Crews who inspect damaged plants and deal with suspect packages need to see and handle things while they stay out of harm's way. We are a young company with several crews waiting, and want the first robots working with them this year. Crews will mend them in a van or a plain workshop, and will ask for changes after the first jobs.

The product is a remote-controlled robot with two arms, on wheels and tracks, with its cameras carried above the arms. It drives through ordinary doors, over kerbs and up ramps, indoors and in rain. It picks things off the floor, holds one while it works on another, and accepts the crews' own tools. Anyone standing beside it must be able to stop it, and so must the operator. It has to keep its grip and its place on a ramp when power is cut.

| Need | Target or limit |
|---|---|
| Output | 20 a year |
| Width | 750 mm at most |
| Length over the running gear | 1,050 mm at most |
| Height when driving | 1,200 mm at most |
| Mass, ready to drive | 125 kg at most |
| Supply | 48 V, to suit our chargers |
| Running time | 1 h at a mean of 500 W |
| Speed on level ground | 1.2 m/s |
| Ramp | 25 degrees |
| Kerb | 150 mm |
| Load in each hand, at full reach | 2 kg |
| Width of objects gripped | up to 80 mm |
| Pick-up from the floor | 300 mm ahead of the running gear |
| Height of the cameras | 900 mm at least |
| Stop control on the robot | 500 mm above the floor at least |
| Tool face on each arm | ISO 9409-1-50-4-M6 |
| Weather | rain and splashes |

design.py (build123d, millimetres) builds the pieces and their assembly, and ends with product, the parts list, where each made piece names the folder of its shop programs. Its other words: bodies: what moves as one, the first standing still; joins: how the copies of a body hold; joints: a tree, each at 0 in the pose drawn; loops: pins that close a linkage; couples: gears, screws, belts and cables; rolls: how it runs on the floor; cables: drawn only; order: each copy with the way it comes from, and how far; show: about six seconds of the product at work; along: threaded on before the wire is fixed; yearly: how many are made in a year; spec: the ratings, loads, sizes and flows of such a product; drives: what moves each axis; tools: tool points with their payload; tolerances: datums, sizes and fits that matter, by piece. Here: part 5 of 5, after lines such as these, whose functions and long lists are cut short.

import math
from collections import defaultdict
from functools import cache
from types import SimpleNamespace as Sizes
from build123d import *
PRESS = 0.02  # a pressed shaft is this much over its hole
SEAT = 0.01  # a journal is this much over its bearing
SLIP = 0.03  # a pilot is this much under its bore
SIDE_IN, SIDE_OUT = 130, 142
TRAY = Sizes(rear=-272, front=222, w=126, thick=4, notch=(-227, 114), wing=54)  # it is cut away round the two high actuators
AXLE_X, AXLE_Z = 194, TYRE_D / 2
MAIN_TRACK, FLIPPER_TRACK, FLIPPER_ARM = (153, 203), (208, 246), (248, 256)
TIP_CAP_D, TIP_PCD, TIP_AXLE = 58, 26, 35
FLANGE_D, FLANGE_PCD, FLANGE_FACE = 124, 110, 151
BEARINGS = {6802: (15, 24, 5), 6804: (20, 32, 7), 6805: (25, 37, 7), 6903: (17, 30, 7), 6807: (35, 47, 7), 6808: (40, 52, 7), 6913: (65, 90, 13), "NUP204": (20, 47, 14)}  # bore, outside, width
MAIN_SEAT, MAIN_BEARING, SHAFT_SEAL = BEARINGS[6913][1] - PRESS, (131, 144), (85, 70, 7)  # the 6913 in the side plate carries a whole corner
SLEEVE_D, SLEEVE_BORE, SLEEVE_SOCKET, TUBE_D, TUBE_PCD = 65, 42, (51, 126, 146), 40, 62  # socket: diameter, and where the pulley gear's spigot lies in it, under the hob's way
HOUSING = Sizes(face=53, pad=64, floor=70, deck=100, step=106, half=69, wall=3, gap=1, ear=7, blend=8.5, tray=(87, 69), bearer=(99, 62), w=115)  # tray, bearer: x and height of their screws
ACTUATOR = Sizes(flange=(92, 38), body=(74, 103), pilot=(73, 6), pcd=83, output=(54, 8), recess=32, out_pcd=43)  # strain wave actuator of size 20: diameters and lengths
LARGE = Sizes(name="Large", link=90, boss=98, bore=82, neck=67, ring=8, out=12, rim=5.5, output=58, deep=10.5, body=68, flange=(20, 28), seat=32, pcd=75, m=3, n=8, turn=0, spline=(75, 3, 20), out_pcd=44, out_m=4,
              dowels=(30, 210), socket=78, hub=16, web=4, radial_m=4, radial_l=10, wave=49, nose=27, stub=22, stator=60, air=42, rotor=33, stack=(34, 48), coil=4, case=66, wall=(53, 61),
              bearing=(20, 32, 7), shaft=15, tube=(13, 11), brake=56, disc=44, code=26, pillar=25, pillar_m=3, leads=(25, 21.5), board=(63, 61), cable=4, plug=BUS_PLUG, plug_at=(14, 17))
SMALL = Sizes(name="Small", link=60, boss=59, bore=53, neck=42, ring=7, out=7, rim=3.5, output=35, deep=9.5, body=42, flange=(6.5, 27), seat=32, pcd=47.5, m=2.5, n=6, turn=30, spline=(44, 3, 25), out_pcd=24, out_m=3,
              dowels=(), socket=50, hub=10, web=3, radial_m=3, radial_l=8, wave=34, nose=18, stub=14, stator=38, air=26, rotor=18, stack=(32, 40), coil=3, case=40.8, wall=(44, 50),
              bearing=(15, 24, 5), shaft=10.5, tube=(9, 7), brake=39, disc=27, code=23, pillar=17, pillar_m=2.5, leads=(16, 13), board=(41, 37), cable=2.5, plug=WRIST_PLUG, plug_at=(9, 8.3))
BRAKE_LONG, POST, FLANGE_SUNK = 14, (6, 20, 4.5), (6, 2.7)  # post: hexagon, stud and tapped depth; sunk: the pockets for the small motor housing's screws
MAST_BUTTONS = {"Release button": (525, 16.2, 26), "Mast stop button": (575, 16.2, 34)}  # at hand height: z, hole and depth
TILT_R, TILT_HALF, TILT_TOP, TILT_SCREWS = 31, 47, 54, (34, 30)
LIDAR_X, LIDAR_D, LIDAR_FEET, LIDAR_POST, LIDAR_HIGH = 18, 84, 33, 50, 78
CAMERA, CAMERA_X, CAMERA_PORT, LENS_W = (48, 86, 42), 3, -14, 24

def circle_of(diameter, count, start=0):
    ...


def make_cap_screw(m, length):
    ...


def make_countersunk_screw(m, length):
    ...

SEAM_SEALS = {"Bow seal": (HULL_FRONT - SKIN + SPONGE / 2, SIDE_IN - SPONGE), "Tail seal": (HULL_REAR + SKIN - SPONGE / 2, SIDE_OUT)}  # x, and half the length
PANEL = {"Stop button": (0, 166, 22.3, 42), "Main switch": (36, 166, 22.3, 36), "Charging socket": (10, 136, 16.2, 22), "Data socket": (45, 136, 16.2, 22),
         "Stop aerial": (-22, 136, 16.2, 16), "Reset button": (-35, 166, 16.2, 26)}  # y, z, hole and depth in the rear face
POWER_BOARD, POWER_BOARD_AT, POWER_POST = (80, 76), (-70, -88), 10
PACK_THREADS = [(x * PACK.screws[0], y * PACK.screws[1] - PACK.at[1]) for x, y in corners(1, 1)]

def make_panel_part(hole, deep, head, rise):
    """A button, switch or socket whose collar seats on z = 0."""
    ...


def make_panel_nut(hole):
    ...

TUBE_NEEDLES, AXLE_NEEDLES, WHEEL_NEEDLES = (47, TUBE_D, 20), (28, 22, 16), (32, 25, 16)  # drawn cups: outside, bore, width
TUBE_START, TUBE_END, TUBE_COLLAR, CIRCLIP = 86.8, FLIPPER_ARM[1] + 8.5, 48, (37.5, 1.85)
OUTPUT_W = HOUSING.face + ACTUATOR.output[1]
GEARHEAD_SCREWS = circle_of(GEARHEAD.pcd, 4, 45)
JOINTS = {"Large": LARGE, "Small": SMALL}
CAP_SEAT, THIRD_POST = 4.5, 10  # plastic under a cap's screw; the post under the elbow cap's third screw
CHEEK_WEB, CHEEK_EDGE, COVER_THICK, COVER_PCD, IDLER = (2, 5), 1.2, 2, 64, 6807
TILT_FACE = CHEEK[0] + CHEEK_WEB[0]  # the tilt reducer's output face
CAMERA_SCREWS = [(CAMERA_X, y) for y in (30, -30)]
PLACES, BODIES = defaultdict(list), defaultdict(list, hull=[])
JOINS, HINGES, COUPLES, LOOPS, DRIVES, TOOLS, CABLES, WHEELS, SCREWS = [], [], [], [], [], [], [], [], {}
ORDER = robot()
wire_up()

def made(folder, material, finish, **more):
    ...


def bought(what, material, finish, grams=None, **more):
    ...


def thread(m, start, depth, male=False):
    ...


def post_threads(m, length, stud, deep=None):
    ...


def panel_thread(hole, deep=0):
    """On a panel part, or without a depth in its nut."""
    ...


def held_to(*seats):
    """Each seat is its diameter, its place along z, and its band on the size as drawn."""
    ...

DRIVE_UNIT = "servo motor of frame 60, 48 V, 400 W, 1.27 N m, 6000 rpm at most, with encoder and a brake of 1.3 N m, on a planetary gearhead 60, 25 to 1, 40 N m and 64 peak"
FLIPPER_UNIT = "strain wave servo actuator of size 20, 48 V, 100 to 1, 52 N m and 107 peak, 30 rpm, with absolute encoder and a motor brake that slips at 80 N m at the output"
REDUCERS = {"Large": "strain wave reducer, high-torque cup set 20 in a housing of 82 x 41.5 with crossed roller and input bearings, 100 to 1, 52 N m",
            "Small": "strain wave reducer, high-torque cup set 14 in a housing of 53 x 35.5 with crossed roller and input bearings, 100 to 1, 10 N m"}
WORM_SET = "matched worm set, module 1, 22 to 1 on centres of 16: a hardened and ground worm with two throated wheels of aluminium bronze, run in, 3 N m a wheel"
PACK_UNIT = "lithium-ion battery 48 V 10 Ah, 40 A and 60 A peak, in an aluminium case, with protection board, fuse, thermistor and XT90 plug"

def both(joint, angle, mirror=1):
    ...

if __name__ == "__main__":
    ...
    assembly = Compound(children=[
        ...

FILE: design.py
        *[at * make_panel_part(*PANEL["Reset button"][2:], 14, 6) for at in PLACES["Reset button"]],  # Reset button
        *[at * make_panel_part(*MAST_BUTTONS["Release button"][1:], 14, 6) for at in PLACES["Release button"]],  # Release button
        *[at * make_panel_part(*MAST_BUTTONS["Mast stop button"][1:], 30, 27) for at in PLACES["Mast stop button"]],  # Mast stop button
        *[at * make_panel_nut(PANEL["Reset button"][2]) for at in PLACES["Panel nut"]],  # Panel nut
        *[at * make_cap_screw(2.5, 5) for at in PLACES["Cap screw M2.5x5, thread lock"]],  # Cap screw M2.5x5, thread lock
        *[at * make_cap_screw(2.5, 8) for at in PLACES["Cap screw M2.5x8, thread lock"]],  # Cap screw M2.5x8, thread lock
        *[at * make_cap_screw(2.5, 10) for at in PLACES["Cap screw M2.5x10, sealing"]],  # Cap screw M2.5x10, sealing
        *[at * make_cap_screw(2.5, 30) for at in PLACES["Cap screw M2.5x30, thread lock"]],  # Cap screw M2.5x30, thread lock
        *[at * make_cap_screw(3, 5) for at in PLACES["Cap screw M3x5, thread lock"]],  # Cap screw M3x5, thread lock
        *[at * make_cap_screw(3, 6) for at in PLACES["Cap screw M3x6, thread lock"]],  # Cap screw M3x6, thread lock
        *[at * make_cap_screw(3, 8) for at in PLACES["Cap screw M3x8, thread lock"]],  # Cap screw M3x8, thread lock
        *[at * make_cap_screw(3, 10) for at in PLACES["Cap screw M3x10, thread lock"]],  # Cap screw M3x10, thread lock
        *[at * make_cap_screw(3, 10) for at in PLACES["Cap screw M3x10, sealing"]],  # Cap screw M3x10, sealing
        *[at * make_cap_screw(3, 16) for at in PLACES["Cap screw M3x16, thread lock"]],  # Cap screw M3x16, thread lock
        *[at * make_cap_screw(3, 20) for at in PLACES["Cap screw M3x20, thread lock"]],  # Cap screw M3x20, thread lock
        *[at * make_cap_screw(3, 25) for at in PLACES["Cap screw M3x25, thread lock"]],  # Cap screw M3x25, thread lock
        *[at * make_cap_screw(4, 8) for at in PLACES["Cap screw M4x8, thread lock"]],  # Cap screw M4x8, thread lock
        *[at * make_cap_screw(4, 8) for at in PLACES["Cap screw M4x8, nylon patch"]],  # Cap screw M4x8, nylon patch
        *[at * make_cap_screw(4, 10) for at in PLACES["Cap screw M4x10, thread lock"]],  # Cap screw M4x10, thread lock
        *[at * make_cap_screw(4, 12) for at in PLACES["Cap screw M4x12, thread lock"]],  # Cap screw M4x12, thread lock
        *[at * make_cap_screw(5, 12) for at in PLACES["Cap screw M5x12, thread lock"]],  # Cap screw M5x12, thread lock
        *[at * make_cap_screw(5, 14) for at in PLACES["Cap screw M5x14, thread lock"]],  # Cap screw M5x14, thread lock
        *[at * make_cap_screw(5, 16) for at in PLACES["Cap screw M5x16, thread lock"]],  # Cap screw M5x16, thread lock
        *[at * make_cap_screw(5, 25) for at in PLACES["Cap screw M5x25, thread lock"]],  # Cap screw M5x25, thread lock
        *[at * make_cap_screw(5, 45) for at in PLACES["Cap screw M5x45, thread lock"]],  # Cap screw M5x45, thread lock
        *[at * make_cap_screw(6, 12) for at in PLACES["Cap screw M6x12, thread lock"]],  # Cap screw M6x12, thread lock
        *[at * make_cap_screw(6, 16) for at in PLACES["Cap screw M6x16, thread lock"]],  # Cap screw M6x16, thread lock
        *[at * make_cap_screw(6, 40) for at in PLACES["Cap screw M6x40, thread lock"]],  # Cap screw M6x40, thread lock
        *[at * make_cap_screw(8, 20) for at in PLACES["Cap screw M8x20, thread lock"]],  # Cap screw M8x20, thread lock
        *[at * make_cap_screw(8, 25) for at in PLACES["Cap screw M8x25, thread lock"]],  # Cap screw M8x25, thread lock
        *[at * make_countersunk_screw(3, 8) for at in PLACES["Countersunk screw M3x8, thread lock"]],  # Countersunk screw M3x8, thread lock
        *[at * make_countersunk_screw(3, 10) for at in PLACES["Countersunk screw M3x10, thread lock"]],  # Countersunk screw M3x10, thread lock
        *[at * make_countersunk_screw(4, 8) for at in PLACES["Countersunk screw M4x8, thread lock"]],  # Countersunk screw M4x8, thread lock
        *[at * make_countersunk_screw(4, 10) for at in PLACES["Countersunk screw M4x10, thread lock"]],  # Countersunk screw M4x10, thread lock
        *[at * make_countersunk_screw(4, 12) for at in PLACES["Countersunk screw M4x12, thread lock"]],  # Countersunk screw M4x12, thread lock
        *[at * make_countersunk_screw(4, 20) for at in PLACES["Countersunk screw M4x20, thread lock"]],  # Countersunk screw M4x20, thread lock
        *[at * make_countersunk_screw(5, 12) for at in PLACES["Countersunk screw M5x12, thread lock"]],  # Countersunk screw M5x12, thread lock
        *[at * make_countersunk_screw(5, 20) for at in PLACES["Countersunk screw M5x20, thread lock"]],  # Countersunk screw M5x20, thread lock
        *[at * make_countersunk_screw(6, 20) for at in PLACES["Countersunk screw M6x20, thread lock"]],  # Countersunk screw M6x20, thread lock
    ])

product = {
    "name": "Dual-arm wheeled and tracked robot",
    "yearly": 20,
    "pieces": {
        "Right side plate": made("right_side_plate", "aluminium 6061-T6", "#38383c paint"),
        "Left side plate": made("left_side_plate", "aluminium 6061-T6", "#38383c paint"),
        "Side rib": made("side_rib", "PA12", "#38383c paint"),
        "Track rail": made("track_rail", "aluminium 6061-T6", "dark grey anodised aluminium"),
        "Track shoe": made("track_shoe", "acetal (POM)", "black plastic"),
        "Rail pin": {"bought": "ISO2338 6x16"},
        "Rail washer": {"bought": "ISO7089 M8", "finish": "blackened steel"},
        "Jack screw": {"bought": "ISO4026 M5x25", "finish": "blackened steel"},
        "Tie bar": made("tie_bar", "aluminium 6061-T6", "anodised aluminium"),
        "Subplate": made("subplate", "aluminium 6061-T6", "anodised aluminium"),
        "Nose cover": made("nose_cover", "aluminium 5052-H32", "#77777c paint"),
        "Deck cover": made("deck_cover", "aluminium 5052-H32", "#77777c paint"),
        "Tub": made("tub", "aluminium 5052-H32", "#77777c paint"),
        "Deck gasket": made("deck_gasket", "foam", "#55555c rubber"),
        **{name: bought("self-adhesive closed-cell EPDM sponge strip 3 x 3, cut to length", "foam", "#55555c rubber") for name in ("Rim seal", "Nose seal", "Boss seal", *SEAM_SEALS)},
        "Tray": made("tray", "aluminium 5052-H32", "anodised aluminium"),
        "Pack bearer": made("pack_bearer", "aluminium 6061-T6", "anodised aluminium"),
        "Bearing flange": made("bearing_flange", "aluminium 6061-T6", "#55555c paint"),
        "Twin pulley": made("twin_pulley", "aluminium 6061-T6", "dark grey anodised aluminium"),
        "Pulley gear": made("pulley_gear", "alloy steel 42CrMo4", "blackened steel"),
        "Swing gear": made("swing_gear", "alloy steel 42CrMo4", "blackened steel"),
        "Axle gear": made("axle_gear", "alloy steel 42CrMo4", "blackened steel"),
        "Swing tube": made("swing_tube", "alloy steel 42CrMo4", "blackened steel"),
        "Countershaft": made("countershaft", "alloy steel 42CrMo4", "blackened steel"),
        "Flipper pinion": made("flipper_pinion", "alloy steel 42CrMo4", "blackened steel"),
        "Pinion hub": made("pinion_hub", "alloy steel 42CrMo4", "blackened steel"),
        "Drive pinion": made("drive_pinion", "alloy steel 42CrMo4", "blackened steel"),
        "Axle": made("axle", "alloy steel 42CrMo4", "zinc steel"),
        "Low gear housing": made("low_gear_housing", "aluminium 6061-T6", "anodised aluminium"),
        "High gear housing": made("high_gear_housing", "aluminium 6061-T6", "anodised aluminium"),
        "Housing dowel": {"bought": "ISO2338 6x16"},
        "Flipper arm": made("flipper_arm", "aluminium 6061-T6", "#38383c paint"),
        "Tip axle": made("tip_axle", "aluminium 6061-T6", "anodised aluminium"),
        "Tip cap": made("tip_cap", "aluminium 6061-T6", "anodised aluminium"),
        "Tip pulley": made("tip_pulley", "aluminium 6061-T6", "dark grey anodised aluminium"),
        "Rim": made("rim", "aluminium 6061-T6", "anodised aluminium"),
        "Rim ring": made("rim_ring", "aluminium 6061-T6", "anodised aluminium"),
        "Power board": made("power_board", "FR4", "green"),
        "Arm foot": made("arm_foot", "aluminium 6061-T6", "#c3c4cc paint"),
        "Shoulder": made("shoulder", "aluminium A356", "#c3c4cc paint"),
        "Upper arm": made("upper_arm", "aluminium A356", "#c3c4cc paint"),
        "Forearm": made("forearm", "aluminium A356", "#c3c4cc paint"),
        "Wrist": made("wrist", "aluminium A356", "#c3c4cc paint"),
        "Shoulder cap": made("shoulder_cap", "PA12", "#5c5c62 paint"),
        "Shoulder cap gasket": made("shoulder_cap_gasket", "foam", "#55555c rubber"),
        "Upper arm cap": made("upper_arm_cap", "PA12", "#5c5c62 paint"),
        "Upper arm cap gasket": made("upper_arm_cap_gasket", "foam", "#55555c rubber"),
        "Elbow cap": made("elbow_cap", "PA12", "#5c5c62 paint"),
        "Elbow cap gasket": made("elbow_cap_gasket", "foam", "#55555c rubber"),
        "Forearm cap": made("forearm_cap", "PA12", "#5c5c62 paint"),
        "Forearm cap gasket": made("forearm_cap_gasket", "foam", "#55555c rubber"),
        "Wrist cap": made("wrist_cap", "PA12", "#5c5c62 paint"),
        "Wrist cap gasket": made("wrist_cap_gasket", "foam", "#55555c rubber"),
        "Large motor housing": made("large_motor_housing", "aluminium 6061-T6", "anodised aluminium"),
        "Large rotor shaft": made("large_rotor_shaft", "steel C45", "blackened steel"),
        "Large cable tube": made("large_cable_tube", "stainless steel 303", "stainless steel"),
        "Large output hub": made("large_output_hub", "aluminium 7075-T6", "anodised aluminium"),
        "Large driver board": made("large_driver_board", "FR4", "green"),
        "Large reducer housing": bought(REDUCERS["Large"], "alloy steel", "grey steel", 545),
        "Large reducer output": bought(REDUCERS["Large"], "bearing steel", "bright steel", 175, threads=[thread(LARGE.out_m, (x, y, LARGE.out), -2 * LARGE.out_m - 1) for x, y in circle_of(LARGE.out_pcd, 6)]),
        "Large wave generator": bought(REDUCERS["Large"], "alloy steel", "bright steel", 155),
        "Large motor stator": bought("frameless torque motor 60 x 14, bore 33, 48 V, 0.72 N m", "electrical steel and copper", "copper", 175),
        "Large motor rotor": bought("frameless torque motor 60 x 14, bore 33, 48 V, 0.72 N m", "steel and magnets", "nickel", 62),
        "Large brake": bought("thin spring-applied brake 56 x 14 for a hollow shaft of 20, 1.3 N m, 48 V, 4 W", "mild steel S235", "zinc steel", 175),
        "Large brake disc": bought("thin spring-applied brake 56 x 14 for a hollow shaft of 20, 1.3 N m, 48 V, 4 W", "steel with linings", "black linings", 14),
        "Large motor encoder ring": bought("reflective optical encoder code wheel with index, 26 mm", "aluminium", "bright aluminium", 2.4),
        "Large output encoder ring": bought("magnetic encoder ring, two poles across its diameter, 18 mm", "stainless steel 430", "black magnet", 1.5),
        "Large sealing band": bought("flat sealing ring, stretched 2% over 88", "rubber EPDM", "#c3c4cc rubber", 5),
        "Large board post": bought("hexagon standoff M3 x 6, with a stud of 20", "stainless steel 303", "stainless steel", threads=post_threads(LARGE.pillar_m, *POST)),
        "Small motor housing": made("small_motor_housing", "aluminium 6061-T6", "anodised aluminium"),
        "Small rotor shaft": made("small_rotor_shaft", "steel C45", "blackened steel"),
        "Small cable tube": made("small_cable_tube", "stainless steel 303", "stainless steel"),
        "Small output hub": made("small_output_hub", "aluminium 7075-T6", "anodised aluminium"),
        "Small driver board": made("small_driver_board", "FR4", "green"),
        "Small reducer housing": bought(REDUCERS["Small"], "alloy steel", "grey steel", 215),
        "Small reducer output": bought(REDUCERS["Small"], "bearing steel", "bright steel", 45, threads=[thread(SMALL.out_m, (x, y, SMALL.out), -2 * SMALL.out_m - 1) for x, y in circle_of(SMALL.out_pcd, 6)]),
        "Small wave generator": bought(REDUCERS["Small"], "alloy steel", "bright steel", 55),
        "Small motor stator": bought("frameless torque motor 38 x 8, bore 18, 48 V, 0.14 N m", "electrical steel and copper", "copper", 42),
        "Small motor rotor": bought("frameless torque motor 38 x 8, bore 18, 48 V, 0.14 N m", "steel and magnets", "nickel", 14),
        "Small brake": bought("thin spring-applied brake 39 x 14 for a hollow shaft of 15, 0.25 N m, 48 V, 4 W", "mild steel S235", "zinc steel", 75),
        "Small brake disc": bought("thin spring-applied brake 39 x 14 for a hollow shaft of 15, 0.25 N m, 48 V, 4 W", "steel with linings", "black linings", 4),
        "Small motor encoder ring": bought("reflective optical encoder code wheel with index, 23 mm", "aluminium", "bright aluminium", 2.6),
        "Small output encoder ring": bought("magnetic encoder ring, two poles across its diameter, 13 mm", "stainless steel 430", "black magnet", 1),
        "Small sealing band": bought("flat sealing ring, stretched 2% over 58", "rubber EPDM", "#c3c4cc rubber", 2),
        "Small board post": bought("hexagon standoff M2.5 x 6, with a stud of 20", "stainless steel 303", "stainless steel", threads=post_threads(SMALL.pillar_m, *POST)),
        "Cap post": bought("hexagon standoff M3 x 10, with a stud of 5", "brass C360", "nickel", threads=post_threads(3, THIRD_POST, 5)),
        "Tray post": bought("hexagon standoff M3 x 10, female, with a stud of 4", "brass C360", "nickel", threads=post_threads(3, POWER_POST, TRAY.thick)),
        "Lidar post": bought("hexagon standoff M4 x 50, male and female", "brass C360", "nickel", threads=post_threads(4, LIDAR_POST, 5)),
        "Large grommet": bought("push-in grommet with a barbed lip, hole 20, bore 15, panel 4", "rubber EPDM", "black rubber", 2),
        "Head grommet": bought("sealing grommet with a barbed lip, hole 12, for a cable of 3, panel 5", "rubber EPDM", "black rubber", 1.3),
        "Bus plug": bought("right-angle header and latching plug, Micro-Fit+ 3.0, 2 x 2 poles of 13 A, 600 V", "PA6-GF30 V0", "black plastic", 2),
        "Wrist plug": bought("right-angle header and latching plug, Pico-Lock 2.0, 4 poles of 6 A for 0.5 mm2, 250 V", "PA6-GF30 V0", "black plastic", 0.5),
        "Power plug": bought("right-angle socket XT60PW and its plug, 2 poles of 45 A, 500 V", "PA6-GF30 V0", "yellow plastic", 8),
        "Signal plug": bought("right-angle header and latching plug, Micro-Fit 3.0, 2 x 4 poles, 600 V", "PA6-GF30 V0", "black plastic", 3),
        "Tool flange": made("tool_flange", "aluminium 6061-T6", "#e4e5e4 paint"),
        "Gripper adapter": made("gripper_adapter", "aluminium 6061-T6", "#e4e5e4 paint"),
        "Gripper neck": made("gripper_neck", "aluminium 6061-T6", "#38383c paint"),
        "Palm": made("palm", "aluminium 6061-T6", "#38383c paint"),
        "Worm": bought(WORM_SET, "case-hardening steel 16MnCr5", "bright steel"),
        "Worm wheel": bought(WORM_SET, "aluminium bronze CuAl10Ni", "bronze", 18),
        "Finger link": made("finger_link", "steel C45", "blackened steel"),
        "Finger": made("finger", "aluminium 7075-T6", "#38383c paint"),
        "Finger pad": made("finger_pad", "rubber NBR", "black rubber"),
        "Teach button": bought("sealed push button 9 mm, 48 V 0.1 A", "stainless steel 303", "stainless steel", 3),
        "Tool socket": bought("circular socket M8, 4 pins", "brass C360", "nickel", 4),
        "Gripper motor": bought("brushless planetary gear motor 19 mm with driver, encoder and keyed plug, 48 V, 150 rpm, 0.45 N m", "steel", "black steel", 75),
        "Gripper motor shaft": bought("brushless planetary gear motor 19 mm with driver, encoder and keyed plug, 48 V, 150 rpm, 0.45 N m", "steel", "bright steel", 3),
        "Gripper plug": bought("brushless planetary gear motor 19 mm with driver, encoder and keyed plug, 48 V, 150 rpm, 0.45 N m", "PA6-GF30 V0", "white plastic", 0.5),
        "Motor cushion": bought("firm sponge washer 12 x 19 x 3", "foam", "black rubber"),
        "Thrust bearing shaft washer": bought("miniature thrust ball bearing F4-9M, 4 x 9 x 4, 640 N static", "bearing steel 100Cr6", "bright steel", 0.9),
        "Thrust bearing housing washer": bought("miniature thrust ball bearing F4-9M, 4 x 9 x 4, 640 N static", "bearing steel 100Cr6", "bright steel", 0.5),
        "Cable clamp": bought("stand-off cable clamp with an M4 stud, for cables to 4", "PA6", "black plastic", 1.5, threads=[thread(4, (0, 0, 0), -TRAY.thick, True)]),
        "Pivot pin": {"bought": "ISO2338 3x24"},
        "Link pin": {"bought": "ISO2338 3x12"},
        "Flange dowel": {"bought": "ISO2338 6x10"},
        "Foot dowel": {"bought": "ISO2338 6x10"},
        "Hub dowel": {"bought": "ISO2338 5x10"},
        "Pulley dowel": {"bought": "ISO2338 5x8"},
        "Mast": made("mast", "aluminium 6061-T6", "#3a3a3e paint"),
        "Mast plug": made("mast_plug", "aluminium 6061-T6", "#3a3a3e paint"),
        "Pan drum": made("pan_drum", "aluminium 6061-T6", "#3a3a3e paint"),
        "Turntable": made("turntable", "aluminium 6061-T6", "#3a3a3e paint"),
        "Yoke base": made("yoke_base", "aluminium 6061-T6", "#3a3a3e paint"),
        "Cheek": made("cheek", "aluminium 6061-T6", "#3a3a3e paint"),
        "Cheek cover": made("cheek_cover", "aluminium 6061-T6", "#3a3a3e paint"),
        "Trunnion": made("trunnion", "aluminium 6061-T6", "anodised aluminium"),
        "Tilt body": made("tilt_body", "aluminium 6061-T6", "#3a3a3e paint"),
        "Head plate": made("head_plate", "aluminium 6061-T6", "#3a3a3e paint"),
        "Head back": made("head_back", "aluminium 6061-T6", "anodised aluminium"),
        "Head shell": made("head_shell", "PA12", "#c3c4cc paint", inside="black paint"),
        "Bezel": made("bezel", "PA12", "black paint"),
        "Bezel screw": {"bought": "TAPPING 2.2x6.5", "finish": "zinc steel"},
        "Lidar": bought("spinning lidar, 32 beams, 12 V, 16 W", "aluminium and glass", "#17182b plastic", 450),
        "Stereo camera": bought("stereo colour and thermal camera with Ethernet and a powered serial port, 12 V, 4 W", "aluminium", "#c3c4cc paint", 230, threads=[*[thread(4, (0, y, 0), 9) for _, y in CAMERA_SCREWS], thread(8, (0, 0, CAMERA[2] + 2), -8)]),
        "Camera lens": bought("lens window 16 x 3", "glass", "#14302c plastic", 2),
        "Range finder": bought("laser range finder on a round foot, serial, 12 V, 1 W", "aluminium", "#c3c4cc paint", 45, threads=[thread(8, (0, 0, 0), -6, True)]),
        "Bearing 6802 outer ring": {"bought": "BEARING 6802"},
        "Bearing 6802 inner ring": {"bought": "BEARING 6802"},
        "Bearing 6804 outer ring": {"bought": "BEARING 6804"},
        "Bearing 6804 inner ring": {"bought": "BEARING 6804"},
        "Bearing 6903 outer ring": {"bought": "BEARING 6903"},
        "Bearing 6903 inner ring": {"bought": "BEARING 6903"},
        "Bearing 6807 outer ring": bought("sealed ball bearing 6807-2RS, 35 x 47 x 7, 4.7 kN", "bearing steel 100Cr6", "bright steel", 18),
        "Bearing 6807 inner ring": bought("sealed ball bearing 6807-2RS, 35 x 47 x 7, 4.7 kN", "bearing steel 100Cr6", "bright steel", 11),
        "Bearing 6808 outer ring": bought("sealed ball bearing 6808-2RS, 40 x 52 x 7, 4.9 kN", "bearing steel 100Cr6", "bright steel", 21),
        "Bearing 6808 inner ring": bought("sealed ball bearing 6808-2RS, 40 x 52 x 7, 4.9 kN", "bearing steel 100Cr6", "bright steel", 13),
        "Bearing 6805 outer ring": {"bought": "BEARING 6805"},
        "Bearing 6805 inner ring": {"bought": "BEARING 6805"},
        "Bearing 6913 outer ring": bought("sealed ball bearing 6913-2RS, 65 x 90 x 13, 17.4 kN, 16.1 kN static", "bearing steel 100Cr6", "bright steel", 135),
        "Bearing 6913 inner ring": bought("sealed ball bearing 6913-2RS, 65 x 90 x 13, 17.4 kN, 16.1 kN static", "bearing steel 100Cr6", "bright steel", 80),
        "Bearing NUP204 outer ring": bought("cylindrical roller bearing NUP204 E, 20 x 47 x 14, 25 kN, 22 kN static", "bearing steel 100Cr6", "bright steel", 50),
        "Bearing NUP204 inner ring": bought("cylindrical roller bearing NUP204 E, 20 x 47 x 14, 25 kN, 22 kN static", "bearing steel 100Cr6", "bright steel", 65),
        "Shaft seal": bought("rotary shaft seal 70 x 85 x 7, type A", "rubber NBR", "black rubber", 22),
        "Wheel needle bearing": bought("sealed drawn cup needle bearing HK2516-2RS, 25 x 32 x 16, 11 kN", "bearing steel 100Cr6", "bright steel", 27),
        "Axle needle bearing": bought("drawn cup needle bearing HK2216, 22 x 28 x 16, 13 kN, 22 kN static", "bearing steel 100Cr6", "bright steel", 24),
        "Tube needle bearing": bought("drawn cup needle bearing HK4020, 40 x 47 x 20, 25 kN, 52 kN static", "bearing steel 100Cr6", "bright steel", 54),
        "Thrust washer": bought("bronze thrust washer 40 x 50 x 2", "phosphor bronze", "bronze"),
        "Gear washer": bought("steel-backed PTFE thrust washer 22 x 38 x 1.5", "mild steel S235", "grey steel"),
        "Swing key": bought("low parallel key DIN 6885-3 B 12 x 6 x 18", "steel C45", "bright steel"),
        "Axle key": bought("parallel key DIN 6885 B 6 x 6 x 14", "steel C45", "bright steel"),
        "Stub key": bought("parallel key DIN 6885 A 6 x 6 x 22", "steel C45", "bright steel"),
        "Drive key": bought("parallel key DIN 6885 A 5 x 5 x 25", "steel C45", "bright steel"),
        "Circlip": bought("shaft circlip DIN 471 40 x 1.75", "spring steel", "blackened steel", 6, flexible=True),
        "Sleeve circlip": bought("shaft circlip DIN 471 65 x 2.5", "spring steel", "blackened steel", 20, flexible=True),
        "Axle washer": bought("large washer 6.6 x 35 x 2.5", "mild steel S235", "zinc steel"),
        "Drive gear motor": bought(DRIVE_UNIT, "steel and aluminium", "black paint", 2700, threads=[thread(5, (x, y, HOUSING.deck), -8) for x, y in GEARHEAD_SCREWS]),
        "Drive gear motor output": bought(DRIVE_UNIT, "alloy steel", "bright steel", 75),
        "Flipper actuator": bought(FLIPPER_UNIT, "steel and aluminium", "black paint", 1800),
        "Flipper actuator output": bought(FLIPPER_UNIT, "bearing steel", "bright steel", 200, threads=[thread(4, (x, y, OUTPUT_W), -9) for x, y in circle_of(ACTUATOR.out_pcd, 6)]),
        "Main track": bought("steel-corded timing belt 50 T20 1140 with a guide 13 x 8 and a cleated rubber back, closed by a pin lock", "polyurethane rubber", "#2e2e2e rubber", 650),
        "Flipper track": bought("steel-corded timing belt 38 T20 760 with a guide 13 x 8 and a cleated rubber back, closed by a pin lock", "polyurethane rubber", "#2e2e2e rubber", 350),
        "Tyre": bought("foam-filled ribbed tyre 280 x 76 for a split rim of 190", "rubber NR", "#333335 rubber", 2100),
        "Computer": bought("fanless computer with inertial unit, two Ethernet ports and four CAN ports, 12 V, 45 W", "aluminium", "black anodised aluminium", 750),
        "Converter": bought("isolated converter 48 V to 12 V 10 A", "aluminium", "black anodised aluminium", 420),
        "Contactor": bought("two-pole safety contactor 60 V 100 A with precharge, coil 48 V", "PA6-GF30 V0", "black plastic", 280),
        "Fuse holder": bought("covered blade fuse holder with a fuse of 5 A, 58 V", "PA6-GF30 V0", "black plastic", 25),
        "Fuse block": bought("covered bolt-down fuse block with a minus bar, 58 V 150 A, fuses of 50, 50 and 30 A", "PA6-GF30 V0", "black plastic", 110),
        "Charge guard": bought("charge guard: fuse of 7.5 A and blocking diode, 60 V", "PA6-GF30 V0", "black plastic", 30),
        "Safety relay": bought("two-channel safety relay 48 V with radio stop receiver, reset input, a monitored hold-to-release input, and outputs delayed by 1 s", "PA6-GF30 V0", "yellow plastic", 210),
        "Brake resistor": bought("aluminium-housed brake resistor 3.3 ohm, 100 W", "aluminium", "anodised aluminium", 115),
        "Radio": bought("2.4 GHz data radio with built-in aerials and Ethernet, 12 V, 5 W", "ABS", "black plastic", 45),
        "Ethernet switch": bought("five-port Ethernet switch, 100 Mbit/s, that passes 12 V from its uplink to each port through a fuse of 2 A, 1 W", "PC-ABS", "black plastic", 30),
        "Motor controller": bought("three-channel brushless motor controller 48 V, 40 A peak a channel, with brake outputs, brake chopper, safe torque off, CAN and latching plugs", "aluminium", "black anodised aluminium", 320),
        "Motor plug": bought("three-channel brushless motor controller 48 V, 40 A peak a channel, with brake outputs, brake chopper, safe torque off, CAN and latching plugs", "PA6-GF30 V0", "orange plastic", 10),
        "Battery": bought(PACK_UNIT, "lithium cells in aluminium", "anodised aluminium", 3000, threads=[thread(5, (x, y, 0), 8.5) for x, y in PACK_THREADS]),
        "Pack plug": bought(PACK_UNIT, "PA6-GF30 V0", "yellow plastic", 15),
        "Stop button": bought("sealed mushroom emergency stop button for a 22 mm hole, short body, 2 NC, 60 V", "PA6", "red plastic", 30, threads=panel_thread(*PANEL["Stop button"][2:])),
        "Stop button nut": bought("panel nut M22 x 1.5", "brass C360", "nickel", 6, threads=panel_thread(PANEL["Stop button"][2])),
        "Main switch": bought("main switch 22 mm, 60 V 10 A", "PA6", "black plastic", 30, threads=panel_thread(*PANEL["Main switch"][2:])),
        "Main switch nut": bought("panel nut M22 x 1.5", "brass C360", "nickel", 6, threads=panel_thread(PANEL["Main switch"][2])),
        "Charging socket": bought("sealed charging socket 16 mm, 60 V 7 A, with cap", "PA6", "nickel", 12, threads=panel_thread(*PANEL["Charging socket"][2:])),
        "Charging socket nut": bought("panel nut M16 x 1", "brass C360", "nickel", 6, threads=panel_thread(PANEL["Charging socket"][2])),
        "Data socket": bought("sealed M12 Ethernet socket for a 16 mm hole, with cap", "brass C360", "nickel", 20, threads=panel_thread(*PANEL["Data socket"][2:])),
        "Stop aerial": bought("sealed stub aerial 868 MHz for a 16 mm hole", "ABS", "black plastic", 20, threads=panel_thread(*PANEL["Stop aerial"][2:])),
        "Reset button": bought("sealed push button 16 mm, 1 NO, 60 V 1 A", "PA6", "blue plastic", 10, threads=panel_thread(*PANEL["Reset button"][2:])),
        "Release button": bought("sealed momentary push button 16 mm, spring return, 1 NO and 1 NC, 60 V 1 A", "PA6", "black plastic", 10, threads=panel_thread(*MAST_BUTTONS["Release button"][1:])),
        "Mast stop button": bought("emergency stop button 16 mm, 30 mm head, twist release, 2 NC", "PA6", "red plastic", 16, threads=panel_thread(*MAST_BUTTONS["Mast stop button"][1:])),
        "Panel nut": bought("panel nut M16 x 1", "brass C360", "nickel", 6, threads=panel_thread(PANEL["Reset button"][2])),
        **SCREWS},
    "bodies": dict(BODIES),
    "joins": JOINS,
    "joints": HINGES,
    "loops": LOOPS,
    "couples": COUPLES,
    "drives": DRIVES,
    "tools": TOOLS,
    "rolls": {"along": [1, 0, 0], "wheels": WHEELS},

    # Battery rail, 48 V 20 Ah, 80 A and 120 A peak: two packs in parallel, each with its own fuse and plug, and a red and a black core of 6 mm2 to the contactor.
    #   The charging socket reaches it through the charge guard, whose diode leaves the socket's pins dead.
    # Control circuit, 48 V: from the contactor's battery side through a fuse of 5 A to the main switch, and on to the safety relay and the converter.
    # Stop circuit (yellow): the buttons on the mast and on the tail, each on two channels, and the operator's radio stop go to the safety relay.
    #   It warns the computer at once, which ramps every drive down (the wheels at 0.2 g). After 1 s it takes the controllers' torque off and drops the contactor;
    #   the choppers then empty the drive rail into their resistors, so that every spring brake closes, whatever still moves. Only the reset button starts it again.
    #   To push the stopped robot, one hand holds the release button on the mast: the relay then feeds the two drive brakes from the control circuit, and they close when it is let go.
    #   The relay watches both its contacts, takes only a press that begins at a stop, and refuses a reset while it is in.
    # Drive rail, 48 V, 58 A with all drives at their ratings and 95 A peak: contactor, links of 16 mm2, fuse block.
    #   Two controllers, each 20 A rated and 40 A peak on a fuse of 50 A and cores of 6 mm2: the drive motor and the two flipper actuators whose tails lie under it.
    #   An orange cable to each holds its phases, brake and encoder. Each controller's chopper holds the rail under 57 V, with 1 kW into its resistor.
    #   Power board, fuse of 30 A, with three fused outlets:
    #   Each arm, 10 A, on cores of 0.75 mm2 in PTFE: from driver board to driver board, J1 to J3.
    #   Each wrist, behind a fuse of 5 A on the J3 board, on cores of 0.5 mm2: J4 to J6, and on to the plug of the gripper motor, which has its own driver and encoder.
    #   Mast, 3 A: the pan board, then the tilt board.
    #   A driver board feeds its motor and brake by red leads. Chips on its underside read the rotor's code wheel by light, and the output's ring by its field.
    #   The teach button and the tool socket go to the J6 board by grey leads.
    # CAN: four separate lines from the computer, to the controllers, each arm and the mast. Each has 120 ohms in the computer, and 120 at its far end:
    #   in the right controller, in a gripper's driver, and in the tilt board's spare plug.
    # 12 V rail, 10 A: converter, computer, and the blue cable (supply and Ethernet) up the mast to the Ethernet switch in the head, 27 W. From there lidar, camera and radio each have
    #   a blue cable of their own, and the range finder hangs on the camera's serial port. The radio's aerials look out through the plastic head. The data socket takes a tether. There is no fan.
    # A cable with several cores is drawn as one. The leads to the deck cover and the packs have slack and plugs, and those in the joints slack to twist
    "cables": CABLES,
    "order": ORDER,
    "show": [
        {"move": {"roll": 300, "pan": 50, "tilt": 10, **both("front flipper", -20), **both("rear flipper", 35)}, "seconds": 1.3},
        {"move": {"pan": 0, "tilt": 30, **both("J1", 12, -1), **both("J2", -28), **both("J3", -12), **both("J4", -25), **both("gripper", 800), **both("front flipper", -38)}, "seconds": 1.4},
        {"move": {**both("J5", -55, -1), **both("J6", 90, -1), **both("gripper", 250)}, "seconds": 0.9},
        {"move": {"tilt": -10, **both("J1", 0), **both("J2", 5), **both("J3", 20), **both("J4", -25), **both("J5", 0), **both("J6", 0)}, "seconds": 1.3},
        {"move": {"roll": 0, "tilt": 0, **both("J2", 0), **both("J3", 0), **both("J4", 0), **both("gripper", 0), **both("front flipper", 0), **both("rear flipper", 0)}, "seconds": 1.3},
    ],
    "tolerances": {
        **{f"{side} side plate": {"general": "ISO 2768-mK", "features": [{"at": [end * AXLE_X, way * (SIDE_OUT - 5), AXLE_Z + MAIN_SEAT / 2], "size": "H6", "ra": 0.8} for end in (1, -1)]}
           for side, way in (("Right", -1), ("Left", 1))},
        "Bearing flange": held_to((BEARINGS[6913][1] + SLIP, SIDE_OUT + 1, "H7"), (SHAFT_SEAL[0] - PRESS, FLANGE_FACE - 3, "H7")),
        "Twin pulley": held_to((SLEEVE_D + SEAT, MAIN_BEARING[1] - 2, "js6"), (BEARINGS[6808][1] - PRESS, FLIPPER_TRACK[1] - 4, "H6"), (SLEEVE_SOCKET[0], SIDE_IN, "H7")),
        "Swing tube": held_to((TUBE_D + SEAT, FLIPPER_TRACK[1] - 4, "js6"), (WHEEL_NEEDLES[0] - 2 * PRESS, TUBE_END - 8, "H6"), (TUBE_D - SEAT, sum(MAIN_BEARING) / 2, "js5"), (AXLE_NEEDLES[0] - PRESS, TUBE_START + 8, "H6")),
        **{f"{size} output hub": held_to((j.socket - SLIP, 2, "h7"), (j.output + SLIP, j.out - 1, "H7")) for size, j in JOINTS.items()},
        "Tip pulley": held_to(*[(BEARINGS[6807][1] - PRESS, z, "H6") for z in (FLIPPER_TRACK[0] + 3, FLIPPER_TRACK[1] - 3)]),
        "Tip axle": held_to((TIP_AXLE + SEAT, sum(FLIPPER_TRACK) / 2, "js6")),
        "Trunnion": held_to((BEARINGS[IDLER][0] + SEAT, TILT_HALF - TILT_FACE - 3, "js6")),
        **{f"{size} rotor shaft": held_to((j.bearing[0] + SEAT, -j.wall[0] - 2, "js6"), (j.stub - PRESS - SEAT, -j.flange[1] - 4, "H6")) for size, j in JOINTS.items()}},
    "spec": {"grams": 100000, "volts": 48, "watts": 500, "run_hours": 1},
}
